Hand-over note after the visit to the workshop supplier

They equip woodworking schools and small furniture shops, and want a reversible wet stone sharpener for the bench: a water-fed stone and a leather honing wheel for chisels, plane irons and knives. They will take 4,000 a year. Works cost should stay under 150 dollars.

**Must fit**
- Their stones: 250 x 50 mm, 12 mm bore.
- Their spare leathers: honing wheel 200 mm across, 30 mm wide.
- Their blade holders, which slide on a 12 mm round bar.
- A grounded 120 V, 60 Hz outlet. Draw at most 2 A, and start at 108 V.

**In use**
- 90 to 130 rpm either way, so that edges keep their temper.
- Keep turning against 60 N of drag at the stone's rim.
- Guide the blade from above the stone or from behind it, with 60 mm of fine height adjustment, under a 50 N push.
- Supply a holder for blades up to 60 mm wide and 6 mm thick, and a check for 25 and 30 degree bevels.
- Keep the stone at least 10 mm deep in water until it has worn to 200 mm.
- Last 2,000 running hours among water and grit.

**Limits**
- Bench space 500 mm wide by 350 mm deep, with the blade guide above the stone.
- 18 kg at most; one person carries it to the store.
- No opening may admit a 12 mm test finger to the electrics, and splashes must stay off them.

The maker is a metalworking and moulding firm. It will pay for two large forming tools for the body, no more, and assembly has no time for fitting parts to each other.

**Design reasoning**

**What the brief means in numbers**

60 N at a 125 mm radius is 7.5 Nm. At 113 rpm that is 89 W, so a 120 W motor is enough and draws 1.6 A. I design the blade guide for 60 N, a fifth above the stated push.

**1. One shaft, with the motor underneath**

Both wheels sit on one 12 mm shaft, outside a housing 190 mm wide. The motor lies below the shaft. A motor on the end of that shaft would add its own 108 mm to a machine that is already 423 mm wide: 531 mm, over the limit.

**2. A friction drive outside the wall**

The speed must drop about 15 times. A single belt stage from a 20 mm pulley needs one of 310 mm, larger than the stone. A worm gearbox fits, but it costs more and needs a separate overload clutch. Instead, the 10 mm motor spindle presses on a 155 mm rubber tyre: 1,750 x 10 / 155 = 113 rpm. Overload makes it slip.

The shaft lies 20.5 mm below the top of the walls, so a 77.5 mm tyre radius inside would stick out by 57 mm. The tyre therefore runs outside the right wall, mostly inside the honing drum. The gap between drum and wall is 9 mm, too narrow for a finger.

**3. A slow motor with a thick spindle**

A 3,500 rpm motor with a 5 mm spindle gives the same wheel speed. The tyre presses with 200 N (see 4) and pulls with 120 W / (183 rad/s x 5 mm) = 131 N. Together that is 239 N, 16 mm from the bearing's middle. On a 10 mm spindle (98 mm³) it gives 39 MPa of rotating bending; on 5 mm (12.3 mm³) it gives 311 MPa. A four-pole motor with the thick spindle wins. I order it for 350 N radial load, 10 mm from its nose.

**4. Pressing the spindle on the tyre**

The motor hangs in a 3 mm steel cradle on an 8 mm rod. A knob at the rear compresses a spring against the cradle's tail by 10.1 mm: 14.4 N/mm x 10.1 = 145 N. The levers are 93 and 57 mm and the motor unit's weight takes off 37 N, so the tyre feels 145 x 93 / 57 - 37 = about 200 N. With friction of 0.7 that passes 200 x 0.7 x 0.0775 = 10.9 Nm, give or take 0.7 Nm with the direction of turning. Three turns in take up wear; ten turns out free the tyre for storage.

**5. Reversing without loosening the stone**

Two flats on the shaft key both stone flanges, so reversal cannot turn the left-hand nut. The flanges are dished and grip at their rims. The shaft is stainless, in two sealed 6001 bearings. A wave washer in the left housing takes up end play; a push on the stone's side ends on the right housing.

**6. A sheet housing that stands wide**

A cast body would need a large die of its own. I weld 2 mm end plates to 1.5 mm panels and a 1.5 mm cover. One die forms both end plates, because their different holes are cut in the flat; the second large tool draws the cover. Each end plate turns out into a 58 mm ledge for the feet. They stand 138 mm from the centre, outside the stone's middle at 130 mm.

**7. Guiding the blade**

A 12 mm bar on two legs, 100 mm apart, fits two upright sockets in front or two horizontal ones at the rear. A nut on the threaded leg moves it 1.5 mm a turn. With 60 N at the stone's outer face, the threaded leg takes 60 x 204.6 / 100 = 123 N. Raised fully, it stands 130 mm out of its socket: 16 Nm on a 103 mm³ thread root is 155 MPa, so the support is S355 steel. A 3 mm doubler under each pair of sockets carries their moment into the end plates.

The blade holder has a ribbed clamp on two knobs. Between its springs and side stops there is 71 mm, and it opens to 8.5 mm.

**8. Keeping water and mains apart**

The tray hooks into wall slots at two heights, 28 mm apart. Its overflow faces away from the housing. The slot windows are 10.5 mm high, to stop a finger, and splash plates hang behind those on the wet side. The upright sockets are open below, so a PVC pipe under each sleeves the leg and drains through the floor.

**Making the pieces at 4,000 a year**

- Panels, bottom plate, cradle, doublers, splash plates and holder base: laser cut, the bent ones on the press brake; bends need one radius and clear holes.
- End plates, cover and holder clamp: laser cut and formed in tools.
- Lugs and stone flanges: stamped. Leather: die-cut strip, glued round the drum.
- Sockets, bearing housings, drive wheel: die cast in A380 with draft, then machined at the fits.
- Tray, handle, drum, knobs, switch panel, gauge, bushes: injection moulded, with thin even walls. Tyre: compression moulded.
- Shaft, spacers, rod, boss, bar, legs, height nut: turned. Pipes: sawn. Springs: coiled.

**Bought parts**

Stone, motor, 18 µF capacitor, bearings, wave washer, pivot bushes, feet, two-pole rocker with splash cover, fuse holder, gland, cord with plug, and fasteners.

**Order of assembly**

1. Weld and powder coat the housing.
2. Fit the sockets, each pair on a two-pin gauge, then the handle.
3. Fit shaft, bearings and bearing housings.
4. Put the motor's nose in its slot, swing the cradle up and screw in the pivot rod from outside.
5. Fit pin, drive wheel and nut.
6. Wire the cord, earth, fuse, switch and capacitor.
7. Fit pressure knob, spring, pipes, bottom plate and feet.
8. Fit the honing wheel, then flanges, stone and tray.
9. Lay the gauge on the cover; fit blade guide and holder.

**Check against the brief**

- Stone, leather and 12 mm bar: met, drawn at 250 x 50 x 12, 200 x 30 and 12 mm.
- Speed: met, 113 rpm both ways, within 90 to 130.
- 60 N drag: to be tested. The motor gives 10.1 Nm against 7.5, but the friction of 0.7 is assumed, and a wet tyre will have less. It needs 7.5 / (200 x 0.0775) = 0.48, slightly more in the worse direction; below that, the spring must press harder.
- Supply: met, 1.6 A against 2 A. Starting at 108 V: to be tested on the first motors.
- Guide: met above the stone, with 73 mm of height against 60. Behind it, the height is fixed and the nut sets the distance instead; unless the buyer agrees to that, the rear sockets need a height adjustment.
- 50 N push: met for strength, 155 MPa at 60 N in the threaded leg against a yield of 355. The lock screws' grip is to be tested.
- Holder: met, 71 x 8.5 mm against 60 x 6. Bevel check: met, one notch for each angle.
- Water: met, with the tray filled to its overflow. The tray must be lifted 9.5 mm to hook in, so it fits under the stone in the upper slots only once that has worn to 206 mm. With an overflow 8 mm lower, the depth in the lower slots would fall below 10 mm at a diameter of 216 mm, and be 5 mm at 206 mm. The overflow therefore stands 123 mm above the bench. A stone worn to 200 mm reaches down to 213 - 100 = 113 mm, so the lower slots alone keep 10 mm. This height leaves only 9.5 mm of tray wall above the water on the housing's side, so the splash test must be run at this level.
- 2,000 hours: to be tested; tyre wear decides it.
- Bench space: met, 423 x 295 mm with the pressure knob out, against 500 x 350.
- Mass: met, 15.3 kg against 18.
- Test finger: met, 10.5 mm against 12 at the slot windows, the largest openings toward the electrics. The upright sockets' 12.5 mm bores lead only into their pipes. Splashes: to be tested.
- Two large forming tools: met. No fitting: met; gauges set the sockets.
- Cost: not costed. The parts, the motor first, have to be priced against the 150 dollars before release. The friction drive, shared end-plate die and standard bearings serve it.

Weak spots still open: the user must slacken the pressure knob for storage, or the tyre takes a set; the buyer has yet to be asked about that. The motor is a special order. The holder's clamp is for finger force only; I estimate that it yields at 1.1 kN a screw on a narrow chisel, still to be tested. A hand can reach that: 1.1 kN x 0.2 x 6 mm = 1.3 Nm, so the clamp must become stronger or its knobs smaller. As set for the stone, the bar stops short of the leather; turned round to reach it, the threaded leg is clamped on its thread instead of its flat, so it must get a second flat opposite the first.

design.py (build123d, millimetres) builds the pieces and their assembly, and ends with product, the parts list, where each made piece names the folder of its shop programs. Its other words: bodies: what moves as one, the first standing still; joins: how the copies of a body hold; joints: a tree, each at 0 in the pose drawn; after: joints that move first; holds_by: the pair that keeps a setting, or hand, or load; lifts_off: kept on by its weight, or free to be pulled out; stops: copies that meet at the end of a range; couples: gears, screws, belts and cables; followers: pushed along until they touch; springs: their two ends; cables: drawn only; order: each copy with the way it comes from, and how far; show: about six seconds of the product at work; comes_out: pulls right out; beside: lies by the product; carries: the load of its use; yearly: how many are made in a year; spec: the ratings, loads, sizes and flows of such a product; turn: leaves its place by turning. Part 1 of 2:

FILE: design.py
"""Reversible wet and dry sharpener: 250 mm stone, 200 mm leather wheel, 113 rpm through a friction drive."""
import math

from build123d import *


# Housing
HALF_W, HALF_D, NECK_Y = 95, 122, 92
FOOT_H, KNEE_Z, NECK_Z, TOP_Z = 12, 162, 211, 235
PLATE_T, SKIN_T = 2, 1.5  # the walls bend with an inside radius of one thickness
WALL_TOP, INSIDE_X = TOP_Z - SKIN_T, HALF_W - PLATE_T
LEDGE_W, LEDGE_CORNER, BENCH_HOLE = 58, 8, 13
FOOT_X, FOOT_Y = 138, 106
DART_Y, DART_H, DART_L, DART_FLANK = 61, 9, 14, 35
TABS = [(30, 50), (133, 159)]  # from z, to z
SLOT_Y, SLOT_ZS = 89, (123, 151)  # outer side and floors of the tray slots
SLOT_W, SLOT_DROP, WINDOW_W, WINDOW_H = 6, 9.5, 16, 10.5
RETURN_W, RETURN_X = 20, 92  # the panels' bottom flanges
VENT_L, VENT_W, VENT_PITCH = 50, 4, 10
BOTTOM_SCREWS = [(x, y) for x in (-70, 70) for y in (-110, 110)]
PILOT = 3.3  # for tapping screws ST4.2
COVER_H, COVER_R, COVER_CORNER = 10, 4.5, 6
RIB_R, RIB_H, RIB_X, RIB_BLEND = 26, 4, 56, 6
HANDLE_SCREW_X, HANDLE_SCREW_Y = 83, 22
HANDLE_SCREWS = [(i * HANDLE_SCREW_X, j * HANDLE_SCREW_Y) for i in (-1, 1) for j in (-1, 1)]
HANDLE_H, HANDLE_W, GRIP_H, HANDLE_WALL, HANDLE_SEAT, HANDLE_FOOT_W = 66, 22, 19, 3, 4, 20
HANDLE_SEAM, HANDLE_STEP = 3, 0.4  # the band round the hand opening
DOUBLER_W, DOUBLER_T = 40, 3
SPLASH_W, SPLASH_GAP, SPLASH_FOOT, SPLASH_ZS = 28, 8, 12, (112, 192)
CLINCH_M5, CLINCH_M6 = (5, 6.4, 8.7, 2), (6, 8.7, 11, 4)  # thread, hole, body, height
CLINCH_HOLE, M5_CLOSE, M5_CLEAR, M6_CLEAR, M5_SUNK_HEAD = CLINCH_M5[1], 5.2, 5.5, 6.6, 11.2

# Shaft and wheels
SHAFT_Z, SHAFT_D, SHAFT_BAR = 213, 12, 15
WHEEL_SEAT, BEARING_SEAT = SHAFT_D - 0.04, SHAFT_D + 0.01
BEARING_D, BEARING_W, WAVE_H = 28, 8, 1.4  # sealed ball bearing 6001
CUP_D, CUP_FLANGE, CUP_FLOOR, CUP_DEPTH, CUP_SCREW_Y = 34, 3.5, 3, 10.5, 30
CUP_SEAT_X = HALF_W + CUP_FLANGE - CUP_FLOOR
SHOULDER_L, SHOULDER_R = BEARING_W + WAVE_H - CUP_SEAT_X, CUP_SEAT_X - BEARING_W  # a push on the stone's side ends on the right housing's floor
SPACER_D, SPACER_L = 16, 6
STONE_D, STONE_W, BLOTTER_D, BLOTTER_T = 250, 50, 112, 0.5
FLANGE_D, FLANGE_BORE, FLANGE_T, FLANGE_DISH = 80, 12.2, 3, 1
SHAFT_FLATS, FLANGE_FLATS, FLAT_CUTTER = 10, 10.2, 10  # they key both flanges, so that reversing cannot undo the nut
INNER_FLANGE_X = SHOULDER_L - BEARING_W - SPACER_L
STONE_X = INNER_FLANGE_X - FLANGE_T - FLANGE_DISH - BLOTTER_T
STONE_NUT_X = STONE_X - STONE_W - BLOTTER_T - FLANGE_T - FLANGE_DISH
TYRE_D, TYRE_W, RIM_D = 155, 14, 141  # 85 Shore A
WHEEL_X, WHEEL_HUB_D, WHEEL_HUB_L, WHEEL_WEB, RIM_START = SHOULDER_R + BEARING_W + SPACER_L, 24, 10, 2.5, 0.5
PIN_D, PIN_X, THIN_NUT_H = 4, WHEEL_X + 3, 6
PEG_D, PEG_R, PEG_L, PEG_WALL = 10, 50, 10, 1.5
DRUM_RINGS, DRUM_RIBS, DRUM_RIB_T = (12.5, 62), 12, 1.5
HONE_D, HONE_W, LEATHER_T, SEAM = 200, 30, 2, 0.1
DRUM_D, DRUM_WEB_Z, DRUM_WEB, DRUM_HUB_Z = HONE_D - 2 * LEATHER_T, 13.5, 2.5, 22.5
DRUM_X = WHEEL_X + WHEEL_HUB_L + THIN_NUT_H - DRUM_WEB_Z
HONE_KNOB_X, HONE_KNOB_D, HONE_KNOB_H, CAP_D, CAP_T, KNOB_NUT_Z = DRUM_X + DRUM_HUB_Z + 2, 54, 28, 44, 2, 3
HONE_KNOB_WAIST, HONE_KNOB_SCALLOPS, CAP_DOME = 20, 9, 1
M8_NUT = (8, 13, 6.8)  # ISO 4032, moulded into the honing knob
RELIEF_W, M12_ROOT, M8_ROOT, M6_ROOT = 3, 9.6, 6.2, 4.6  # thread reliefs
STONE_THREAD, WHEEL_THREAD, KNOB_THREAD = (-174, -154), (112, 125), (128, 143)  # M12 left-hand, M12, M8

# Motor and cradle
MOTOR_D, MOTOR_L, MOTOR_X, MOTOR_FOOT, NOSE_D, NOSE_L = 100, 108, 83, 56, 32, 16  # the nose holds the front bearing, close to the tyre
SPINDLE_D, TYRE_DENT = 10, 0.5  # at the working pressure of 200 N
MOTOR_Z = SHAFT_Z - (TYRE_D + SPINDLE_D) / 2 + TYRE_DENT
MOTOR_SCREWS = [(x, y) for x in (-5, 60) for y in (-40, 40)]
MOTOR_TABS = [(6, 35), (16, 35), (26, 30), (36, 20)]  # winding A, winding B, common, earth
PIVOT_Y, PIVOT_D, NOSE_PLAY = 57, 8, 2  # the spindle drops clear of the tyre, or rises as it wears
CRADLE_T, CRADLE_LEFT, CRADLE_RIGHT, CRADLE_FRONT, EAR_W, EAR_ROOT = 3, -62, 91.5, -52, 28, 52
CRADLE_REAR = PIVOT_Y + EAR_W / 2
CRADLE_Z = MOTOR_Z - MOTOR_FOOT - CRADLE_T
BUSH_D, BUSH_FLANGE, PIVOT_HOLE = 10, 1, 8.2
BOSS_D, BOSS_L, BOSS_PILOT, BOSS_BORE, BOSS_BORE_L, BOSS_TAP, BOSS_DRILL = 12, 29.5, 1.5, 8.1, 10, 22, 25
ROD_SHOULDER, ROD_END, ROD_TIP, ROD_RELIEF, ROD_SLOT = BOSS_L - BOSS_BORE_L - INSIDE_X, 99, 10, 2, (1.2, 2)
CAPACITOR_AT, TIE_AT, TIE_H = (-45, -15), (-28, -42), 8

# Drive pressure: a knob on the rear panel presses a spring on the cradle's tail
PRESSURE_X, PRESSURE_Z, PRESSURE_SCREW_L = 28, 38, 90
PRESSURE_IN, PRESSURE_OUT = 3, 10  # turns from the working setting: in to take up wear, out to free the tyre
TAIL_W, TAIL_Y, TAIL_END, TAIL_HOLE = 40, 68, 12, 7.5
JAM_NUT_H, WASHER_T = 3, 1.6
JAM_Y = HALF_D - SKIN_T - CLINCH_M6[3] - PRESSURE_OUT
SPRING_D, SPRING_WIRE, SPRING_COILS, SPRING_FREE = 13, 2, 8.5, 41
SPRING_L = JAM_Y - 2 * JAM_NUT_H - WASHER_T - TAIL_Y

# Support
LEG_X, LEG_Y, BAR_D, BAR_Z, BAR_LEFT, BAR_RIGHT = 50, -68, 12, 379, -265, 61
BAR_TIP, BAR_TAPER = 7, 10
LEG_L, LEG_PITCH, LEG_FLAT, LEG_THREAD = 150, 1.5, 1, 132
TENON_D, TENON_TOP = 8, -2  # the legs enter the bar
SOCKET_D, SOCKET_H, SOCKET_BORE, LOCK_Z, PAD_W, PAD_Y = 24, 42, 12.5, 29, 13, 15
SPIGOT_D, SPIGOT_L, SPIGOT_PLAIN, SPIGOT_HOLE = 18, 12, 2.5, 18.2  # M18 x 1.5; its plain neck centres the socket
NIPPLE_D, NIPPLE_L = 15.8, 10  # takes a 20 x 2 PVC pipe
PIPE_D, PIPE_WALL, PIPE_Z = 20, 2, 7
PIPE_L = TOP_Z - SPIGOT_L - PIPE_Z
REAR_Y, REAR_L, REAR_AXIS, REAR_H, REAR_EAR_X, REAR_EAR_H = 68, 36, 11, 25, 17, 7
HEIGHT_NUT_D, HEIGHT_NUT_H = 20, 7
KNOB_D, KNOB_H, KNOB_HEAD, KNOB_HUB, KNOB_BOLT_Z = 34, 20.5, 8, 15, 13.5
LOCK_SCREW_L, JIG_SCREW_L = 25, 35

# Jig, from its left end and the bar's axis
JIG_X, JIG_L, JIG_W, JIG_T, JIG_R, JIG_TOP, JIG_FLANGE = -249, 137, 42, 2.5, 2, 21.5, 11
STOP_L, STOP_H, STOP_GAP = 13.5, 8, 2
LUG_XS, LUG_R, LUG_HOLE, BUSH_RIM = (3, 91), 11.5, 15, 19
JIG_SCREW_MID, JIG_SCREW_PITCH = 88, 80
JIG_SCREW_XS = (JIG_SCREW_MID - JIG_SCREW_PITCH / 2, JIG_SCREW_MID + JIG_SCREW_PITCH / 2)
CLAMP_L, CLAMP_W, CLAMP_T, CLAMP_H, CLAMP_RIDGE, CLAMP_GAP, CLAMP_OPEN = 98, 36, 2.5, 10.5, 4.5, 1.5, 7
JIG_SPRING_D, JIG_SPRING_WIRE, JIG_SPRING_L = 8.4, 0.6, CLAMP_GAP + CLAMP_RIDGE

# Tray
TRAY_WALL, TRAY_GAP = 2.5, 0.2
TRAY_ROWS = [(70, 170, 95), (147, 174, 125), (163, 188, 139)]  # z, reach along -x, half length
HOOK_H = WINDOW_H - 1
TRAY_LIP_Z, WATER_Z, SPILL_W = SLOT_ZS[0] + HOOK_H, SLOT_ZS[0], 30  # a stone worn to 200 mm still dips 10 mm

# Switch panel and cord
PANEL_Z, PANEL_W, PANEL_H, PANEL_PITCH, PANEL_WALL = 95, 86, 4, 68, 2
RECESS_W, RECESS_L, RECESS_DEPTH = 38, 50, 10
SWITCH_CUT = (22.2, 30.2)  # standard cut-out of a 32 x 25 rocker switch
GLAND_Y, GLAND_Z, GLAND_D, CORD_D = -78, 39, 20, 7.8  # M20 x 1.5
EARTH_Y, EARTH_Z = -35, 40
FUSE_X, FUSE_Z, FUSE_D = 65, 40, 12  # M12 x 1
GAUGE_H, GAUGE_WALL, GAUGE_EYE = 7, 2, (14, 55)
NOTCH_DEPTH, NOTCH_RELIEF = 16, 4

UP = (Align.CENTER, Align.CENTER, Align.MIN)
DOWN = (Align.CENTER, Align.CENTER, Align.MAX)
FROM_START = (Align.MIN, Align.CENTER, Align.MIN)


def tan(degrees):
    return math.tan(math.radians(degrees))


def turned(*points):
    """A body of revolution about z, from (radius, z) corners."""
    with BuildPart() as body:
        with BuildSketch(Plane.XZ):
            Polygon(*points, align=None)
        revolve(axis=Axis.Z)
    return body.part


def ring(bore, outside, high):
    return turned((bore / 2, 0), (outside / 2, 0), (outside / 2, high), (bore / 2, high))


def strip(points, t, r):
    """The section of a bent sheet, from the corners of its middle line and the inside radius."""
    with BuildSketch() as section:
        with BuildLine():
            FilletPolyline(*points, radius=r + t / 2)
        trace(line_width=t)
    return section.sketch


# ---------------------------------------------------------------- housing

def wall_line(inset):
    """Bottom, knee, neck and top of the rear wall as (y, z), inset from its outer face."""
    drop = inset * math.tan(math.atan2(HALF_D - NECK_Y, NECK_Z - KNEE_Z) / 2)
    return [(HALF_D - inset, FOOT_H + inset), (HALF_D - inset, KNEE_Z - drop), (NECK_Y - inset, NECK_Z - drop), (NECK_Y - inset, WALL_TOP)]


WALL_MIDDLE = [(HALF_D - RETURN_W, FOOT_H + SKIN_T / 2), *wall_line(SKIN_T / 2)]


def end_plate_outline():
    """The end plate seen along x, as (y, z)."""
    bottom, *side = wall_line(SKIN_T)
    with BuildSketch() as outline:
        Polygon((0, 0), (bottom[0], 0), *side, (0, WALL_TOP), align=None)
        fillet(outline.vertices().filter_by_position(Axis.Y, KNEE_Z - 1, KNEE_Z), SKIN_T)
        fillet(outline.vertices().filter_by_position(Axis.Y, NECK_Z - 1, NECK_Z), 2 * SKIN_T)
        for low, high in TABS:
            with Locations((0, low)):
                Rectangle(HALF_D, high - low, align=Align.MIN)
        mirror(about=Plane.YZ)
    return outline.sketch


def end_plate_holes(driven):
    with BuildSketch() as holes:
        with Locations(*[(-SLOT_Y, z) for z in SLOT_ZS]):
            Polygon((0, 0), (SLOT_W, 0), (SLOT_W, SLOT_DROP), (WINDOW_W, SLOT_DROP), (WINDOW_W, SLOT_DROP + WINDOW_H), (0, SLOT_DROP + WINDOW_H), align=None)
        with Locations((CUP_SCREW_Y, SHAFT_Z)):
            Circle(CLINCH_HOLE / 2)
        mirror(about=Plane.YZ)
        with Locations((0, SHAFT_Z)):
            Circle(CUP_D / 2 + 0.2)
        with Locations((PIVOT_Y if driven else -PIVOT_Y, MOTOR_Z)):
            Circle(PIVOT_HOLE / 2)
        if driven:
            with Locations((0, MOTOR_Z)):  # the motor's nose swings in this slot
                SlotCenterToCenter(2 * NOSE_PLAY - 2, NOSE_D + 2, rotation=90)
            with Locations((GLAND_Y, GLAND_Z)):
                Circle(GLAND_D / 2 + 0.25)
    return holes.sketch


LEDGE_HOLES = [(FOOT_X - HALF_W, -FOOT_Y, M5_CLEAR), (FOOT_X - HALF_W, FOOT_Y, M5_CLEAR), (FOOT_X - HALF_W, 0, BENCH_HOLE)]


def end_plate_form(inset):
    """All that lies outside the wall and above the ledge, grown by inset."""
    z = FOOT_H + PLATE_T
    with BuildPart() as form:
        with Locations((-inset, 0, z - inset)):
            Box(LEDGE_W + 20 + inset, 2 * HALF_D + 40, TOP_Z + inset, align=FROM_START)
        fillet(form.edges().filter_by(Axis.Y).group_by(Axis.X)[0].sort_by(Axis.Z)[0], PLATE_T + inset)
        for y in (-DART_Y, DART_Y):
            with BuildSketch(Plane((0, y, z + DART_H), x_dir=(0, 1, 0), z_dir=(DART_L, 0, -DART_H))) as dart:
                tip = (2 * PLATE_T - inset) / math.cos(math.radians(DART_FLANK)) - 2 * PLATE_T
                Polygon((0, tip), (-30, tip - 30 * tan(DART_FLANK)), (30, tip - 30 * tan(DART_FLANK)), align=None)
                fillet(dart.vertices().sort_by(Axis.Y)[-1], 2 * PLATE_T - inset)
            extrude(amount=60, both=True, mode=Mode.SUBTRACT)
    return form.part


def end_plate(driven):
    with BuildPart() as plate:
        add(end_plate_form(PLATE_T))
        add(end_plate_form(0), mode=Mode.SUBTRACT)
        with BuildSketch(Plane.YZ):
            add(end_plate_outline())
            add(end_plate_holes(driven), mode=Mode.SUBTRACT)
        extrude(amount=LEDGE_W, both=True, mode=Mode.INTERSECT)
        chamfer(plate.edges().filter_by(Axis.Z).group_by(Axis.X)[-1], LEDGE_CORNER)
        for x, y, d in LEDGE_HOLES:
            with Locations((x, y, FOOT_H)):
                Hole(d / 2, 2 * PLATE_T)
    return plate.part


def make_right_end_plate():
    return end_plate(True)


def make_left_end_plate():
    return end_plate(False)


def wall_holes(front):
    """Notches for the end plates' tabs, and the switch opening or the vents and the holes for fuse and pressure screw, as (x, z)."""
    with BuildSketch() as holes:
        for low, high in TABS:
            with Locations((-HALF_W, (low + high) / 2), (HALF_W, (low + high) / 2)):
                Rectangle(2 * PLATE_T + 0.4, high - low + 0.4)
        if front:
            with Locations((0, PANEL_Z)):
                RectangleRounded(RECESS_W + 6, RECESS_L + 6, 4)
                with GridLocations(PANEL_PITCH, PANEL_PITCH, 2, 2):
                    Circle(PILOT / 2)
        else:
            with Locations((0, KNEE_Z - 35)):
                with GridLocations(VENT_L + 20, VENT_PITCH, 2, 4):
                    SlotOverall(VENT_L, VENT_W)
            with Locations((FUSE_X, FUSE_Z)):
                Circle(FUSE_D / 2 + 0.25)
            with Locations((PRESSURE_X, PRESSURE_Z)):
                Circle(CLINCH_M6[1] / 2)
    return holes.sketch


def wall(front):
    with BuildPart() as panel:
        with BuildSketch(Plane.YZ):
            add(strip(WALL_MIDDLE, SKIN_T, SKIN_T))
        extrude(amount=HALF_W, both=True)
        with Locations((-HALF_W, HALF_D, FOOT_H), (HALF_W, HALF_D, FOOT_H)):
            Box(2 * (HALF_W - RETURN_X), 3 * RETURN_W, 4 * SKIN_T, mode=Mode.SUBTRACT)
        with BuildSketch(Plane.XZ.offset(-HALF_D)):
            add(wall_holes(front))
        extrude(amount=SKIN_T, mode=Mode.SUBTRACT)
        with Locations(*[(x, y, FOOT_H) for x, y in BOTTOM_SCREWS if y > 0]):
            Hole(PILOT / 2, SKIN_T)
    return panel.part


def make_front_panel():
    return wall(True)


def make_rear_panel():
    return wall(False)


def cover_form(inset, depth=COVER_H):
    """The cover's outer shape, shrunk by inset; the rib stiffens it over the shaft."""
    with BuildPart() as form:
        with BuildSketch(Plane.XY.offset(-inset)):
            RectangleRounded(2 * (HALF_W + COVER_R - inset), 2 * (NECK_Y + COVER_R - inset), COVER_CORNER - inset)
        extrude(amount=inset - depth)
        fillet(form.edges().group_by(Axis.Z)[-1], COVER_R - inset)
        with BuildPart(mode=Mode.PRIVATE) as rib:
            with BuildSketch(Plane.XY.offset(RIB_H - RIB_R)):
                SlotCenterToCenter(2 * RIB_X, 2 * (RIB_R - inset))
                split(bisect_by=Plane.XZ)
            revolve(axis=Axis((0, 0, RIB_H - RIB_R), (1, 0, 0)))
            split(bisect_by=Plane.XY.offset(-inset))
        add(rib.part)
        fillet(form.faces().filter_by(Plane.XY).sort_by(Axis.Z)[-1].inner_wires().edges(), RIB_BLEND + inset)
    return form.part


COVER_HOLES = [(x, y, CLINCH_HOLE) for x, y in HANDLE_SCREWS] + [(x, LEG_Y, SPIGOT_HOLE) for x in (-LEG_X, LEG_X)]
REAR_SCREWS = [(x + ear, REAR_Y) for x in (-LEG_X, LEG_X) for ear in (-REAR_EAR_X, REAR_EAR_X)]
COVER_HOLES += [(x, y, M5_CLEAR) for x, y in REAR_SCREWS]


def make_top_cover():
    with BuildPart() as cover:
        add(cover_form(0))
        add(cover_form(SKIN_T), mode=Mode.SUBTRACT)
        with BuildSketch(Plane.YZ):  # the skirts clear the bearing housings
            with Locations((0, -COVER_R)):
                Trapezoid(CUP_D + 30, COVER_H, 45, align=(Align.CENTER, Align.MAX))
        extrude(amount=2 * HALF_W, both=True, mode=Mode.SUBTRACT)
        for x, y, d in COVER_HOLES:
            with Locations((x, y)):
                Hole(d / 2, SKIN_T)
    return cover.part


def make_doubler():  # under each pair of sockets, it spaces them and the end plates, and carries their moment
    with BuildPart() as doubler:
        with BuildSketch():
            RectangleRounded(2 * INSIDE_X, DOUBLER_W, 2)
            with GridLocations(2 * LEG_X, 0, 2, 1):
                Circle(SPIGOT_HOLE / 2, mode=Mode.SUBTRACT)
            with Locations(*[(x, 0) for x, y in REAR_SCREWS]):
                Circle(M5_CLOSE / 2, mode=Mode.SUBTRACT)
        extrude(amount=DOUBLER_T)
    return doubler.part


SPLASH_MIDDLE = [(x + SKIN_T / 2, z) for x, z in ((SPLASH_GAP, SPLASH_ZS[0]), (SPLASH_GAP, SPLASH_ZS[1] - SPLASH_FOOT - SPLASH_GAP),
                                                 (0, SPLASH_ZS[1] - SPLASH_FOOT), (0, SPLASH_ZS[1]))]


def make_splash_plate():  # a hood behind the wet side's tray slots: what comes in runs down the wall and out
    with BuildPart() as plate:
        with BuildSketch(Plane.XZ):
            add(strip(SPLASH_MIDDLE, SKIN_T, SKIN_T))
        extrude(amount=SPLASH_W / 2, both=True)
    return plate.part


def make_bottom_plate():
    with BuildPart() as plate:
        with BuildSketch():
            RectangleRounded(2 * RETURN_X, 2 * HALF_D - 8, 4)
            with Locations(*BOTTOM_SCREWS):
                Circle(2.6, mode=Mode.SUBTRACT)
            with Locations((-LEG_X, LEG_Y), (LEG_X, LEG_Y)):
                Circle(PIPE_D / 2 + 1, mode=Mode.SUBTRACT)
            with Locations((0, 40)):
                with GridLocations(VENT_L + 20, VENT_PITCH, 2, 5):
                    SlotOverall(VENT_L, VENT_W, mode=Mode.SUBTRACT)
        extrude(amount=SKIN_T)
    return plate.part


def hand_outline():
    z = HANDLE_H - GRIP_H
    with BuildSketch() as outline:
        Polygon((-75.9, 0), (75.9, 0), (75.4, z - 23), (54, z), (-54, z), (-75.4, z - 23), align=None)
        fillet(outline.vertices().group_by(Axis.Y)[-1], 8)
    return outline.sketch


def handle_band():
    with BuildPart() as band:
        with BuildSketch(Plane.XZ):
            add(hand_outline())
            offset(amount=HANDLE_SEAM, kind=Kind.INTERSECTION)
        extrude(amount=HANDLE_W, both=True)
        with BuildSketch(Plane.YZ):
            Trapezoid(HANDLE_W + 2 * HANDLE_STEP, HANDLE_H, 89, align=(Align.CENTER, Align.MIN))
        extrude(amount=HALF_W, both=True, mode=Mode.INTERSECT)
    return band.part


def hand_opening():
    """The room under the grip, with its finger scallops."""
    with BuildPart() as opening:
        with BuildSketch(Plane.XZ):
            add(hand_outline())
            with Locations((0, HANDLE_H - GRIP_H + 15.5)):
                with GridLocations(22, 0, 4, 1):
                    Circle(18, mode=Mode.SUBTRACT)
        extrude(amount=HANDLE_W, both=True)
        with BuildSketch(Plane.YZ):
            Trapezoid(HANDLE_W + 3, HANDLE_H, 89, align=(Align.CENTER, Align.MIN))
        extrude(amount=HALF_W, both=True, mode=Mode.INTERSECT)
    return opening.part

def handle_pocket():
    """The grip and its legs are cored from below, between cross ribs."""
    with BuildPart() as pocket:
        with BuildSketch(Plane.XZ):
            top = HANDLE_H - HANDLE_WALL
            Polygon((-89, 0), (89, 0), (88.5, top - 28.5), (60, top), (-60, top), (-88.5, top - 28.5), align=None)
            with Locations(*[(x, top) for x in (-44, 0, 44)]):
                Polygon((-1.2, 0), (-0.9, -14), (0.9, -14), (1.2, 0), align=None, mode=Mode.SUBTRACT)
        extrude(amount=HANDLE_W, both=True)
        with BuildSketch(Plane.YZ) as section:
            Trapezoid(HANDLE_W - 2 * HANDLE_WALL, top, 89, align=(Align.CENTER, Align.MIN))
            fillet(section.vertices().group_by(Axis.Y)[-1], 2)
        extrude(amount=HALF_W, both=True, mode=Mode.INTERSECT)
        with BuildSketch():
            with GridLocations(2 * HANDLE_SCREW_X + 1, 0, 2, 1):
                Rectangle(10.5, 29)
        extrude(amount=16, taper=1)
    return pocket.part


def make_handle():
    with BuildPart() as handle:
        with BuildSketch(Plane.XZ) as side:
            Polygon((-92, 0), (92, 0), (91.4, HANDLE_H - 30), (61, HANDLE_H), (-61, HANDLE_H), (-91.4, HANDLE_H - 30), align=None)
            fillet(side.vertices().filter_by_position(Axis.Y, 1, HANDLE_H), 12)
        extrude(amount=HANDLE_W, both=True)
        with BuildSketch(Plane.YZ):
            Trapezoid(HANDLE_W, HANDLE_H + 1, 89, align=(Align.CENTER, Align.MIN))
        extrude(amount=HALF_W, both=True, mode=Mode.INTERSECT)
        fillet([e for f in (handle.faces().sort_by(Axis.Y)[i] for i in (0, -1)) for e in f.edges() if e.center().Z > 1], 4)
        add(handle_band())
        for long, wide, high in ((66, HANDLE_FOOT_W, 6), (61, 16, 19)):  # stepped feet
            with BuildSketch():
                with GridLocations(2 * HANDLE_SCREW_X, 0, 2, 1):
                    RectangleRounded(wide, long, high / 3)
            extrude(amount=high, taper=1)
        add([hand_opening(), handle_pocket()], mode=Mode.SUBTRACT)
        with Locations(*[(x, y, HANDLE_SEAT) for x, y in HANDLE_SCREWS]):
            Cone(4.8, 5.1, 16, align=UP, mode=Mode.SUBTRACT)
            Hole(M5_CLEAR / 2, HANDLE_SEAT)
    return handle.part


# ---------------------------------------------------------------- shaft and wheels

def make_main_shaft():  # along z
    seat, wheel, bar, root = BEARING_SEAT / 2, WHEEL_SEAT / 2, SHAFT_BAR / 2, M12_ROOT / 2
    (a, b), (c, d), (e, f) = STONE_THREAD, WHEEL_THREAD, KNOB_THREAD
    with BuildPart() as shaft:
        add(turned((0, a), (root, a), (6, a + 1.2), (6, b), (root, b), (root, b + RELIEF_W), (wheel, b + RELIEF_W),
                   (wheel, SHOULDER_L - BEARING_W), (seat, SHOULDER_L - BEARING_W), (seat, SHOULDER_L), (bar, SHOULDER_L),
                   (bar, SHOULDER_R), (seat, SHOULDER_R), (seat, SHOULDER_R + BEARING_W), (wheel, SHOULDER_R + BEARING_W),
                   (wheel, c - RELIEF_W), (root, c - RELIEF_W), (root, c), (6, c), (6, d - 1.2), (root, d),
                   (M8_ROOT / 2, d), (M8_ROOT / 2, e), (4, e), (4, f - 1), (3, f), (0, f)))
        with Locations(Location((0, 0, PIN_X), (0, 90, 0))):
            Hole(PIN_D / 2)
        with BuildSketch(Plane.XZ):
            with Locations((0, a)):
                with GridLocations(SHAFT_FLATS + FLAT_CUTTER, 0, 2, 1):
                    SlotCenterToCenter(2 * (INNER_FLANGE_X - a), FLAT_CUTTER, rotation=90)
        extrude(amount=SHAFT_D, both=True, mode=Mode.SUBTRACT)
    return shaft.part


def make_bearing_housing():
    with BuildPart() as housing:
        with BuildSketch() as oval:
            with BuildLine():
                CenterArc((0, 0), CUP_D / 2 + 0.3, 0, 360)
                for x in (-CUP_SCREW_Y, CUP_SCREW_Y):
                    CenterArc((x, 0), 8, 0, 360)
            make_hull()
        extrude(amount=-CUP_FLANGE, taper=2)
        Cone(CUP_D / 2, CUP_D / 2 - 0.25, CUP_DEPTH + CUP_FLOOR - CUP_FLANGE, align=UP)
        with Locations((0, 0, CUP_FLOOR - CUP_FLANGE)):
            Cylinder(BEARING_D / 2, CUP_DEPTH, align=UP, mode=Mode.SUBTRACT)
        Hole(11)
        with Locations(Location((0, 0, -CUP_FLANGE), (180, 0, 0))):  # the screws lie flush, clear of the stone's flange
            with GridLocations(2 * CUP_SCREW_Y, 0, 2, 1):
                CounterSinkHole(M5_CLEAR / 2, M5_SUNK_HEAD / 2, counter_sink_angle=90)
    return housing.part


def make_spacer():
    return ring(SHAFT_D, SPACER_D, SPACER_L)


def flange_form(outside):
    with BuildPart() as form:
        with BuildSketch(Plane.XZ):
            z = FLANGE_T / 2
            add(strip([(0, z), (14, z), (26, z + FLANGE_DISH), (outside / 2, z + FLANGE_DISH)], FLANGE_T, 8))
        revolve(axis=Axis.Z)
    return form.part


def make_stone_flange():
    with BuildPart() as flange:
        add(flange_form(FLANGE_D))
        with BuildSketch():
            Circle(FLANGE_BORE / 2)
            Rectangle(FLANGE_FLATS, FLANGE_BORE, mode=Mode.INTERSECT)
        extrude(amount=FLANGE_T, mode=Mode.SUBTRACT)
    return flange.part


def pin_slot():
    with BuildPart() as slot:
        with BuildSketch(Plane.XZ):
            Trapezoid(PIN_D + 0.4, PIN_X - WHEEL_X + PIN_D / 2 + 0.3, 88, align=(Align.CENTER, Align.MIN))
        extrude(amount=WHEEL_HUB_D / 2 + 0.5, both=True)
    return slot.part


def make_drive_wheel():
    web, end, r = WHEEL_HUB_L - WHEEL_WEB, RIM_START + TYRE_W, RIM_D / 2
    with BuildPart() as wheel:
        add(turned((0, 0), (WHEEL_HUB_D / 2 - 0.3, 0), (WHEEL_HUB_D / 2, web), (r - 3.5, web), (r - 3, RIM_START), (r - 0.3, RIM_START),
                   (r, end), (r - 3, end), (r - 3.5, WHEEL_HUB_L), (0, WHEEL_HUB_L)))
        fillet(wheel.edges().filter_by(GeomType.CIRCLE).filter_by_position(Axis.Z, web, WHEEL_HUB_L), 1)
        with BuildSketch(Plane.XY.offset(web)):
            with PolarLocations((r + WHEEL_HUB_D / 2) / 2 - 2, 6):
                Rectangle(r - WHEEL_HUB_D / 2 + 1, 2.5)
        extrude(amount=-3.5, taper=4)
        add(pin_slot(), mode=Mode.SUBTRACT)
        Hole(SHAFT_D / 2)
        with PolarLocations(PEG_R, 3, 30):
            Hole(PEG_D / 2 + 0.3)
    return wheel.part


def make_tyre():
    r, bore = TYRE_D / 2, RIM_D / 2 + 0.03
    with BuildPart() as tyre:
        add(turned((bore - 0.3, 0), (r, 0), (r, TYRE_W), (bore, TYRE_W)))
        fillet(tyre.edges().filter_by(GeomType.CIRCLE).group_by(SortBy.RADIUS)[-1], 1)
    return tyre.part


def hanging_ring(r, wall, deep):
    tip = wall / 2 - deep * tan(1)
    return turned((r - wall / 2, 0), (r + wall / 2, 0), (r + tip, -deep), (r - tip, -deep))


def make_honing_drum():
    r, face, lean = DRUM_D / 2 - 0.03, DRUM_WEB_Z + DRUM_WEB, 0.16
    with BuildPart() as drum:
        add(turned((6.1, DRUM_WEB_Z), (r - 3.3, DRUM_WEB_Z), (r - 2.9, 0), (r - lean, 0), (r, face), (r - lean, HONE_W), (r - 2.9, HONE_W),
                   (r - 3.2, face + 3), (r - 4.3, face + 3), (r - 4.4, face), (10.7, face), (10.5, DRUM_HUB_Z), (6.2, DRUM_HUB_Z)))
        fillet(drum.edges().filter_by(GeomType.CIRCLE).filter_by_position(Axis.Z, face, face).sort_by(SortBy.RADIUS)[0], 1.2)
        inner, outer = DRUM_RINGS
        with BuildSketch(Plane.XY.offset(DRUM_WEB_Z)):  # ribs stiffen the web
            with PolarLocations((inner + outer) / 2, DRUM_RIBS, 15):
                Rectangle(outer - inner, DRUM_RIB_T)
        extrude(amount=1 - THIN_NUT_H, taper=1)
        with Locations((0, 0, DRUM_WEB_Z)):  # the outer ring seats on the drive wheel and the pegs enter it
            add([hanging_ring(inner, DRUM_RIB_T, THIN_NUT_H - 0.5), hanging_ring(outer, DRUM_RIB_T, THIN_NUT_H)])
            with PolarLocations(PEG_R, 3, 30):
                add(hanging_ring((PEG_D - PEG_WALL) / 2, PEG_WALL, PEG_L))
    return drum.part


def make_leather_band():
    with BuildPart() as band:
        add(ring(DRUM_D, HONE_D, HONE_W))
        Box(HONE_D, SEAM, HONE_W, align=FROM_START, mode=Mode.SUBTRACT)  # butt seam
    return band.part


def honing_knob_room():
    r, ledge = CAP_D / 2, HONE_KNOB_H - CAP_T
    nut_top = KNOB_NUT_Z + M8_NUT[2]
    return turned((0, nut_top), (5.6, nut_top), (6, 14.5), (19, 14.8), (r - 1.2, 16.5), (r - 1, ledge), (r, ledge), (r, HONE_KNOB_H), (0, HONE_KNOB_H))


def make_honing_knob():
    r = HONE_KNOB_D / 2
    with BuildPart() as knob:
        with BuildSketch(Plane.XZ):
            with BuildLine():
                Polyline((0, HONE_KNOB_H), (0, 0), (9.8, 0), (10, 11.5), (r - 7, 12))
                RadiusArc((r - 7, 12), (r, HONE_KNOB_WAIST), -7.6)
                RadiusArc((r, HONE_KNOB_WAIST), (CAP_D / 2 + 0.8, HONE_KNOB_H), -12.5)
                Line((CAP_D / 2 + 0.8, HONE_KNOB_H), (0, HONE_KNOB_H))
            make_face()
        revolve(axis=Axis.Z)
        with Locations((0, 0, HONE_KNOB_WAIST)):  # finger scallops
            with PolarLocations(r + 7.5, HONE_KNOB_SCALLOPS, 30):
                add(turned((0, -9), (10.5, -9), (9.2, 0), (9.4, 9), (0, 9)), mode=Mode.SUBTRACT)
        add(honing_knob_room(), mode=Mode.SUBTRACT)
        with Locations((0, 0, KNOB_NUT_Z)):
            add(hex_nut(0, *M8_NUT[1:]), mode=Mode.SUBTRACT)
            Hole(4.25, KNOB_NUT_Z)
    return knob.part


def make_knob_cap():
    r = CAP_D / 2 - 0.1
    with BuildPart() as cap:
        with BuildSketch(Plane.XZ):
            with BuildLine():
                Polyline((0, CAP_T + CAP_DOME), (0, 0), (r, 0), (r, CAP_T))
                TangentArc((0, CAP_T + CAP_DOME), (r, CAP_T), tangent=(1, 0))
            make_face()
        revolve(axis=Axis.Z)
    return cap.part


# ---------------------------------------------------------------- motor mount

CRADLE_HOLES = [(x, y, M6_CLEAR) for x, y in MOTOR_SCREWS] + [(*CAPACITOR_AT, 8.5)]
EAR_Z, TAIL_Z = MOTOR_Z - CRADLE_Z, PRESSURE_Z - CRADLE_Z


def ear_outline(start):
    """An ear as (z, y), from the height start; it widens toward its bend, which takes the drive's thrust."""
    front, top = CRADLE_REAR - EAR_ROOT, EAR_Z + EAR_W / 2
    with BuildSketch() as outline:
        Polygon((start, front), (3 * CRADLE_T, front), (top, CRADLE_REAR - EAR_W + 4), (top, CRADLE_REAR), (start, CRADLE_REAR), align=None)
        fillet(outline.vertices().group_by(Axis.X)[-1], 10)
    return outline.sketch


def make_motor_cradle():
    t = CRADLE_T
    with BuildPart() as cradle:
        with BuildSketch(Plane.XZ.offset(-CRADLE_REAR)):
            add(strip([(CRADLE_LEFT + t / 2, EAR_Z + EAR_W), (CRADLE_LEFT + t / 2, t / 2), (CRADLE_RIGHT - t / 2, t / 2), (CRADLE_RIGHT - t / 2, EAR_Z + EAR_W)], t, t))
        extrude(amount=EAR_ROOT)
        with BuildSketch(Plane.ZY):
            add(ear_outline(0))
            with Locations((EAR_Z, PIVOT_Y)):
                Circle(BUSH_D / 2, mode=Mode.SUBTRACT)
        extrude(amount=HALF_W, both=True, mode=Mode.INTERSECT)
        with BuildSketch() as bed:
            with Locations((CRADLE_LEFT + 2 * t, CRADLE_FRONT)):
                Rectangle(CRADLE_RIGHT - CRADLE_LEFT - 4 * t, CRADLE_REAR - CRADLE_FRONT, align=Align.MIN)
            fillet(bed.vertices().group_by(Axis.Y)[0], 6)
        extrude(amount=t)
        with Locations((PRESSURE_X, TAIL_Y - 3 * t, 0)):  # reliefs beside the tail
            Box(TAIL_W + 2 * t, EAR_W, t, align=(Align.CENTER, Align.MIN, Align.MIN), mode=Mode.SUBTRACT)
        with BuildSketch(Plane.YZ.offset(PRESSURE_X)):
            add(strip([(TAIL_Y - 4 * t, t / 2), (TAIL_Y - t / 2, t / 2), (TAIL_Y - t / 2, TAIL_Z - TAIL_END)], t, t))
        extrude(amount=TAIL_W / 2, both=True)
        with Locations(Location((PRESSURE_X, TAIL_Y, TAIL_Z), (-90, 0, 0))):
            Hole(TAIL_HOLE / 2, t)
        for x, y, d in CRADLE_HOLES:
            with Locations((x, y)):
                Hole(d / 2)
    return cradle.part


def make_pivot_rod():  # along z; screwed into the boss from outside, by its slot
    r, tip, neck = PIVOT_D / 2, ROD_SHOULDER - ROD_TIP, ROD_SHOULDER - ROD_RELIEF
    with BuildPart() as rod:
        add(turned((0, tip), (M6_ROOT / 2, tip), (3, tip + 0.7), (3, neck), (M6_ROOT / 2, neck), (M6_ROOT / 2, ROD_SHOULDER),  # M6
                   (r - 0.4, ROD_SHOULDER), (r, ROD_SHOULDER + 0.4), (r, ROD_END - 0.4), (r - 0.4, ROD_END), (0, ROD_END)))
        with Locations((0, 0, ROD_END)):
            Box(PIVOT_D, *ROD_SLOT, align=DOWN, mode=Mode.SUBTRACT)
    return rod.part


def make_pivot_boss():  # blind, so that it stops the wet wall's hole
    with BuildPart() as boss:
        Cylinder(BOSS_D / 2, BOSS_L, align=UP)
        Cylinder(PIVOT_D / 2, BOSS_PILOT, align=DOWN)
        with Locations((0, 0, BOSS_L)):
            Hole(BOSS_BORE / 2, BOSS_BORE_L)
            Hole(3, BOSS_TAP)  # M6
            Hole(2.5, BOSS_DRILL)
    return boss.part


def make_motor_spring():
    return ring(SPRING_D - 2 * SPRING_WIRE, SPRING_D, SPRING_L)


# ---------------------------------------------------------------- support and jig

def pad_core():
    with BuildPart() as core:
        with BuildSketch():
            with Locations((0, 3.1 - PAD_Y)):
                SlotOverall(9, 4.4)
        extrude(amount=LOCK_Z - 12, taper=2)
    return core.part


def upright_body():
    with BuildPart() as socket:
        Cone(SOCKET_D / 2, SOCKET_D / 2 - 0.6, SOCKET_H, align=UP)
        fillet(socket.edges().sort_by(Axis.Z)[-1], 0.8)
        with BuildPart() as pad:
            with BuildSketch(Plane.XZ) as face:
                Trapezoid(PAD_W + 1, LOCK_Z + PAD_W / 2, 89, align=(Align.CENTER, Align.MIN))
                fillet(face.vertices().group_by(Axis.Y)[-1], PAD_W / 2 - 0.5)
            extrude(amount=PAD_Y + 1)
            split(bisect_by=Plane((0, -PAD_Y, LOCK_Z), z_dir=(0, 1, -tan(1))))
        add(pad_core(), mode=Mode.SUBTRACT)
    return socket.part


def make_upright_socket():
    r, nipple, end = SPIGOT_D / 2, NIPPLE_D / 2, -SPIGOT_L - NIPPLE_L
    with BuildPart() as socket:
        add(upright_body())
        add(turned((0, 0), (r, 0), (r, r - nipple - SPIGOT_L), (nipple, -SPIGOT_L), (nipple, end + 0.5), (nipple - 0.5, end), (0, end)))
        Hole(SOCKET_BORE / 2)
        with Locations(Location((0, 0, LOCK_Z), (90, 0, 0))):
            Cylinder(3, 2 * PAD_Y, align=UP, mode=Mode.SUBTRACT)  # M6
    return socket.part


def make_water_pipe():  # it leads the socket's water out through the bottom, and keeps the leg off the wiring
    return ring(PIPE_D - 2 * PIPE_WALL, PIPE_D, PIPE_L)


def horizontal_body():
    with BuildPart() as socket:
        with BuildSketch(Plane.XZ) as section:
            Trapezoid(21, REAR_AXIS + 10, 88.5, align=(Align.CENTER, Align.MIN))
            fillet(section.vertices().group_by(Axis.Y)[-1], 9)
        extrude(amount=REAR_L, both=True)
        with BuildSketch(Plane.YZ):
            Trapezoid(REAR_L, REAR_H, 88.5, align=(Align.CENTER, Align.MIN))
        extrude(amount=REAR_L, both=True, mode=Mode.INTERSECT)
        with Locations((0, 0, REAR_AXIS)):
            Cone(7, 6.5, REAR_H - REAR_AXIS, align=UP)
        with BuildSketch():
            SlotCenterToCenter(2 * REAR_EAR_X, 12)
        extrude(amount=REAR_EAR_H, taper=2)
    return socket.part


def make_horizontal_socket():
    with BuildPart() as socket:
        add(horizontal_body())
        with Locations(Location((0, 0, REAR_AXIS), (90, 0, 0))):
            Hole(SOCKET_BORE / 2)
        with Locations((0, 0, REAR_H)):
            Hole(3, REAR_H - REAR_AXIS)  # M6
        with GridLocations(2 * REAR_EAR_X, 0, 2, 1):
            Hole(2.5)  # M5
    return socket.part


def make_support_bar():  # along z
    r = BAR_D / 2
    with BuildPart() as bar:
        add(turned((0, BAR_LEFT), (BAR_TIP / 2, BAR_LEFT), (r, BAR_LEFT + BAR_TAPER), (r, BAR_RIGHT - 1), (r - 1, BAR_RIGHT), (0, BAR_RIGHT)))
        with Locations(*[Location((-TENON_TOP, 0, z), (0, 90, 0)) for z in (-LEG_X, LEG_X)]):
            Cylinder(TENON_D / 2, BAR_D, align=UP, mode=Mode.SUBTRACT)
    return bar.part


def leg():  # the chamfer at the top takes the weld, whose bead is left off
    r, tenon = BAR_D / 2, TENON_D / 2 - 0.05
    return turned((0, -LEG_L), (r - 1.2, -LEG_L), (r, 1.2 - LEG_L), (r, -r - 2), (tenon, -r), (tenon, TENON_TOP), (0, TENON_TOP))


def make_plain_leg():
    return leg()


def make_threaded_leg():  # M12 x 1.5, with a flat for the lock screw
    with BuildPart() as threaded:
        add(leg())
        with Locations((0, -BAR_D / 2, -LEG_L)):
            Box(BAR_D, 2 * LEG_FLAT, LEG_THREAD, align=UP, mode=Mode.SUBTRACT)
    return threaded.part


def make_height_nut():  # knurled, M12 x 1.5
    with BuildPart() as nut:
        Cylinder(HEIGHT_NUT_D / 2, HEIGHT_NUT_H, align=UP)
        chamfer(nut.edges().filter_by(GeomType.CIRCLE), 0.4)
        Hole(BAR_D / 2)
    return nut.part


def star(d):
    with BuildSketch() as outline:
        Circle(d / 2)
        with PolarLocations(KNOB_D / 2 + 9, 6):
            Circle(11.8 + (KNOB_D - d) / 2, mode=Mode.SUBTRACT)
        fillet(outline.vertices(), d / 2 - KNOB_D / 2 + 3)
    return outline.sketch


def make_star_knob():
    under = KNOB_H - KNOB_HEAD
    with BuildPart() as knob:
        for z, d in ((under, KNOB_D), (KNOB_H, KNOB_D - 0.4)):
            with BuildSketch(Plane.XY.offset(z)):
                add(star(d))
        loft(ruled=True)
        fillet(knob.edges().group_by(Axis.Z)[-1], 2.2)
        for z, d in ((under, KNOB_D - 4.4), (KNOB_H - 2.6, KNOB_D - 4.7)):  # cored from below
            with BuildSketch(Plane.XY.offset(z)):
                add(star(d))
        loft(ruled=True, mode=Mode.SUBTRACT)
        Cone(KNOB_HUB / 2 - 0.3, KNOB_HUB / 2, KNOB_H - 2, align=UP)
        with Locations((0, 0, KNOB_H)):
            Cone(7, 7.8, 0.4, align=DOWN, mode=Mode.SUBTRACT)
        with Locations((0, 0, KNOB_BOLT_Z)):
            add(hex_bolt(LOCK_SCREW_L), mode=Mode.SUBTRACT)
    return knob.part


def make_jig_base():
    y, z, t = (JIG_W - JIG_T) / 2, -JIG_T / 2, JIG_T
    with BuildPart() as base:
        with BuildSketch(Plane.YZ):
            add(strip([(-y, -JIG_FLANGE), (-y, z), (y, z), (y, -JIG_FLANGE)], t, JIG_R))
        extrude(amount=JIG_L - STOP_L - STOP_GAP)
        with BuildSketch(Plane.YZ.offset(JIG_L)):  # side stops square the blade and guide the clamp
            add(strip([(-y, STOP_H), (-y, z), (y, z), (y, STOP_H)], t, JIG_R))
        extrude(amount=-STOP_L)
        with Locations((0, 0, -t)):
            Box(JIG_L, JIG_W - 2 * (t + JIG_R), t, align=FROM_START)
        with Locations(*[(x, 0) for x in JIG_SCREW_XS]):
            Hole(M6_CLEAR / 2)
    return base.part


def lug_outline():
    """Corners of the lug as (x, y, radius); its sides run tangent into the round end."""
    top, lean = JIG_TOP - JIG_T, math.radians(9)
    side = lambda y: LUG_R / math.cos(lean) + y * math.tan(lean)
    return [(side(top), top, 0), (-side(top), top, 0), (-side(-LUG_R), -LUG_R, LUG_R - 0.5), (side(-LUG_R), -LUG_R, LUG_R - 0.5)]


def make_jig_lug():
    with BuildPart() as lug:
        with BuildSketch() as outline:
            Polygon(*[p[:2] for p in lug_outline()], align=None)
            fillet(outline.vertices().group_by(Axis.Y)[0], lug_outline()[-1][2])
            Circle(LUG_HOLE / 2, mode=Mode.SUBTRACT)
        extrude(amount=JIG_T)
    return lug.part


def bush_slit():
    """Lets the bush close as it snaps into its lug."""
    return Solid.make_box(2.5, BUSH_RIM, 10, Plane((-1.25, -BUSH_RIM, -5)))

def make_jig_bush():
    bore, r, barb = BAR_D / 2 + 0.1, LUG_HOLE / 2 - 0.03, -JIG_T - 0.1
    with BuildPart() as bush:
        add(turned((bore, 1.5), (BUSH_RIM / 2, 1.5), (BUSH_RIM / 2, 0), (r, 0), (r, barb), (r + 0.35, barb - 0.2), (r - 0.3, barb - 1.4), (bore, barb - 1.4)))
        add(bush_slit(), mode=Mode.SUBTRACT)
    return bush.part


def clamp_section(high):
    y, z = (CLAMP_W - CLAMP_T) / 2, CLAMP_T / 2
    half = [(6.5, z + CLAMP_RIDGE), (6.5 + CLAMP_RIDGE, z), (y, z), (y, high)]
    return strip([(-a, b) for a, b in half[::-1]] + half, CLAMP_T, CLAMP_T)


def make_jig_clamp():
    with BuildPart() as clamp:
        with BuildSketch(Plane.YZ):
            add(clamp_section(CLAMP_H))
        extrude(amount=CLAMP_L / 2, both=True)
        with GridLocations(JIG_SCREW_PITCH, 0, 2, 1):
            Hole(M6_CLEAR / 2)
    return clamp.part


def make_jig_spring():
    return ring(JIG_SPRING_D - 2 * JIG_SPRING_WIRE, JIG_SPRING_D, JIG_SPRING_L)


# ---------------------------------------------------------------- tray, switch panel, gauge

def tray_body(inset):
    """The tray's outer shape, or its inside; x = 0 is the end plate's face."""
    rows = [(TRAY_ROWS[0][0] + inset, *TRAY_ROWS[0][1:]), (TRAY_ROWS[1][0] + inset / 3, *TRAY_ROWS[1][1:]), TRAY_ROWS[2]]
    with BuildPart() as body:
        for (z, reach, half), front, end in zip(rows, (1, 1, 1.3), (0.7, 0.8, 1.3)):
            back = TRAY_GAP + (TRAY_LIP_Z - z) * tan(0.6) + inset
            with BuildSketch(Plane.XY.offset(z)):
                with Locations((-back, 0)):
                    RectangleRounded(reach - HALF_W - back - front * inset, 2 * (half - end * inset), 3.5 - inset, align=(Align.MAX, Align.CENTER))
        loft(ruled=True)
    return body.part


def tray_opening():
    """The wall toward the machine ends low, to pass under the stone. A lower notch in the outer wall shows the level and spills away from the housing."""
    top, reach, _ = TRAY_ROWS[2]
    with BuildPart() as opening:
        with BuildSketch(Plane.XZ):
            Polygon((-4, TRAY_LIP_Z), (50, TRAY_LIP_Z), (50, top), (-4.5, top), align=None)
        extrude(amount=200, both=True)
        with BuildSketch(Plane.YZ.offset(HALF_W - reach)):
            with Locations((0, WATER_Z)):
                Trapezoid(SPILL_W + 2 * (top - WATER_Z) * tan(5), top - WATER_Z, 85, rotation=180, align=(Align.CENTER, Align.MAX))
        extrude(amount=25, both=True)
    return opening.part


def make_water_tray():
    with BuildPart() as tray:
        add(tray_body(0))
        add(tray_body(TRAY_WALL), mode=Mode.SUBTRACT)
        add(tray_opening(), mode=Mode.SUBTRACT)
        with BuildSketch(Plane.XY.offset(TRAY_LIP_Z)):  # hooks
            y, neck, head = SLOT_Y - 1, PLATE_T + 0.4, PLATE_T + 3.4
            Polygon((-2, y), (-2, y - 4), (neck, y - 4), (neck, y - WINDOW_W + 2), (head, y - WINDOW_W + 2), (head, y), align=None)
            mirror(about=Plane.XZ)
        extrude(amount=-HOOK_H, taper=0.6)
    return tray.part


def panel_recess(grow):
    with BuildPart() as recess:
        with BuildSketch(Plane.XY.offset(PANEL_H)):
            RectangleRounded(RECESS_W + 2 * grow, RECESS_L + 2 * grow, 4 + grow)
        extrude(amount=-RECESS_DEPTH - grow, taper=12)
    return recess.part


def make_switch_panel():
    with BuildPart() as panel:
        with BuildSketch():
            RectangleRounded(PANEL_W, PANEL_W, 9)
        extrude(amount=PANEL_H, taper=3)
        fillet(panel.edges().group_by(Axis.Z)[-1], 2)
        with BuildSketch():  # hollow behind
            RectangleRounded(PANEL_W - 2 * PANEL_WALL, PANEL_W - 2 * PANEL_WALL, 9 - PANEL_WALL)
        extrude(amount=PANEL_H - PANEL_WALL, taper=3, mode=Mode.SUBTRACT)
        with GridLocations(PANEL_PITCH, PANEL_PITCH, 2, 2):
            Cone(7.3, 7.4, PANEL_H - PANEL_WALL, align=UP)
        add(panel_recess(PANEL_WALL))
        add(panel_recess(0), mode=Mode.SUBTRACT)
        fillet(panel.faces().sort_by(Axis.Z)[-1].inner_wires().edges(), 1.5)
        Box(*SWITCH_CUT, 3 * RECESS_DEPTH, mode=Mode.SUBTRACT)
        with Locations((0, 0, PANEL_H)):
            with GridLocations(PANEL_PITCH, PANEL_PITCH, 2, 2):
                CounterBoreHole(2.4, 4.75, PANEL_H - PANEL_WALL)
    return panel.part


def gauge_outline():
    a, b = Vector(-31, -4), Vector(2, 64)
    along = (b - a).normalized()
    with BuildSketch() as outline:
        Polygon((-31, -38), (31, -38), (24, 64), b, a, align=None)
        fillet(outline.vertices(), 4)
        for reach, bevel in ((28, 25), (45, 30)):  # notches that check a bevel
            with BuildSketch(mode=Mode.PRIVATE) as notch:
                half = (NOTCH_DEPTH + 4) * tan(bevel / 2)
                Polygon((-half, 4), (0, -NOTCH_DEPTH), (half, 4), align=None)
                with Locations((0, 1 - NOTCH_DEPTH)):  # the edge stands free in this hole, so the blade seats on the flanks
                    Circle(NOTCH_RELIEF / 2)
            with Locations(Location(a + along * reach, math.degrees(math.atan2(along.Y, along.X)))):
                add(notch.sketch, mode=Mode.SUBTRACT)
    return outline.sketch


def gauge_arch():
    """The gauge sits astride the cover's rib."""
    with BuildPart() as arch:
        with Locations(Location((0, 0, RIB_H + 0.6 - 1.5 * RIB_R), (0, 90, 0))):
            Cylinder(1.5 * RIB_R, 200)
    return arch.part


def make_angle_gauge():
    with BuildPart() as gauge:
        with BuildSketch():
            add(gauge_outline())
        extrude(amount=GAUGE_H, taper=1)
        with BuildSketch():
            add(gauge_outline())
            offset(amount=-GAUGE_WALL)
        extrude(amount=GAUGE_H - GAUGE_WALL, taper=1, mode=Mode.SUBTRACT)
        fillet(gauge.edges().group_by(Axis.Z)[-1], 0.6)
        add(gauge_arch(), mode=Mode.SUBTRACT)
        with Locations(GAUGE_EYE):
            Hole(3.5)
    return gauge.part


# ---------------------------------------------------------------- bought parts

def hex_nut(d, flats, high):
    with BuildPart() as nut:
        with BuildSketch():
            RegularPolygon(flats / 2, 6, major_radius=False)
        extrude(amount=high)
        edge = 0.06 * flats
        add(turned((d / 2, 0), (flats / 2, 0), (0.58 * flats, edge), (0.58 * flats, high - edge), (flats / 2, high), (d / 2, high)), mode=Mode.INTERSECT)
    return nut.part


def hex_bolt(length):  # M6
    with BuildPart() as bolt:
        add(hex_nut(0, 10, 4))
        Cylinder(3, length, align=DOWN)
        chamfer(bolt.edges().sort_by(Axis.Z)[0], 0.6)
    return bolt.part


def pan_screw(d, length, head, high):
    with BuildPart() as screw:
        Cylinder(head / 2, high, align=UP)
        fillet(screw.edges().sort_by(Axis.Z)[-1], 0.55 * high)
        Cylinder(d / 2, length, align=DOWN)
        with Locations((0, 0, high)):
            Box(0.55 * head, 0.2 * d, high, mode=Mode.SUBTRACT)
            Box(0.2 * d, 0.55 * head, high, mode=Mode.SUBTRACT)
    return screw.part


def cap_screw(d, length, head):
    with BuildPart() as screw:
        Cylinder(head / 2, d, align=UP)
        Cylinder(d / 2, length, align=DOWN)
        with BuildSketch(Plane.XY.offset(d)):
            RegularPolygon((d - 1) / 2, 6, major_radius=False)
        extrude(amount=-d / 2, mode=Mode.SUBTRACT)
    return screw.part


def sunk_screw(d, length, head):
    with BuildPart() as screw:
        add(turned((0, 0), (head / 2, 0), (d / 2, (d - head) / 2), (d / 2, -length), (0, -length)))
        with BuildSketch():
            RegularPolygon(0.3 * d, 6, major_radius=False)
        extrude(amount=-0.4 * d, mode=Mode.SUBTRACT)
    return screw.part


def clinch_nut(d, hole, body, high):
    return turned((d / 2, -0.9), (hole / 2, -0.9), (hole / 2, 0), (body / 2, 0), (body / 2, high), (d / 2, high))


def make_wave_washer():
    wave = (WAVE_H - 0.3) / 2
    rim = lambda r: Edge.make_spline([(r * math.cos(a), r * math.sin(a), wave + wave * math.cos(3 * a)) for a in (math.radians(10 * i) for i in range(36))], periodic=True)
    with BuildPart() as washer:
        extrude(Face.make_surface_from_curves(rim(11.5), rim(13.8)), amount=0.3, dir=(0, 0, 1))
    return washer.part


def make_drive_pin():
    with BuildPart() as pin:
        Cylinder(PIN_D / 2, WHEEL_HUB_D, align=DOWN)
        chamfer(pin.edges().filter_by(GeomType.CIRCLE), 0.75, 0.4)
        Hole(PIN_D / 2 - 0.8)
        with Locations((0, -PIN_D / 2)):
            Box(0.48, PIN_D, WHEEL_HUB_D, align=DOWN, mode=Mode.SUBTRACT)
    return pin.part


def make_pivot_bush():
    return turned((4.03, BUSH_FLANGE), (7.5, BUSH_FLANGE), (7.5, 0), (BUSH_D / 2, 0), (BUSH_D / 2, -3.7), (4.6, -4.5), (4.03, -4.5))


def make_foot():
    with BuildPart() as foot:
        add(turned((2.65, 0), (12.5, 0), (10.5, -FOOT_H), (5.5, -FOOT_H), (5.5, -3.4), (2.65, -3.4)))
        fillet(foot.edges().group_by(Axis.Z)[0].sort_by(SortBy.RADIUS)[-1], 2)
    return foot.part


def make_motor():
    with BuildPart() as motor:
        with Locations(Location((MOTOR_X, 0, 0), (0, 90, 0))):
            Cylinder(MOTOR_D / 2, MOTOR_L, align=DOWN)
            fillet(motor.edges().filter_by(GeomType.CIRCLE), 8)
            Cylinder(NOSE_D / 2, NOSE_L, align=UP)
            Hole(SPINDLE_D / 2 + 0.03, 20)
        with Locations(*[(x, 0, -MOTOR_FOOT) for x, y in MOTOR_SCREWS if y > 0]):
            Box(16, MOTOR_D, 14, align=UP)
        with Locations(*[(x, y, -MOTOR_FOOT) for x, y in MOTOR_SCREWS]):
            Hole(3, 14)
        with Locations(*[(MOTOR_X - MOTOR_L, y, z) for y, z in MOTOR_TABS]):
            Box(18, 0.8, 6.3)
    return motor.part
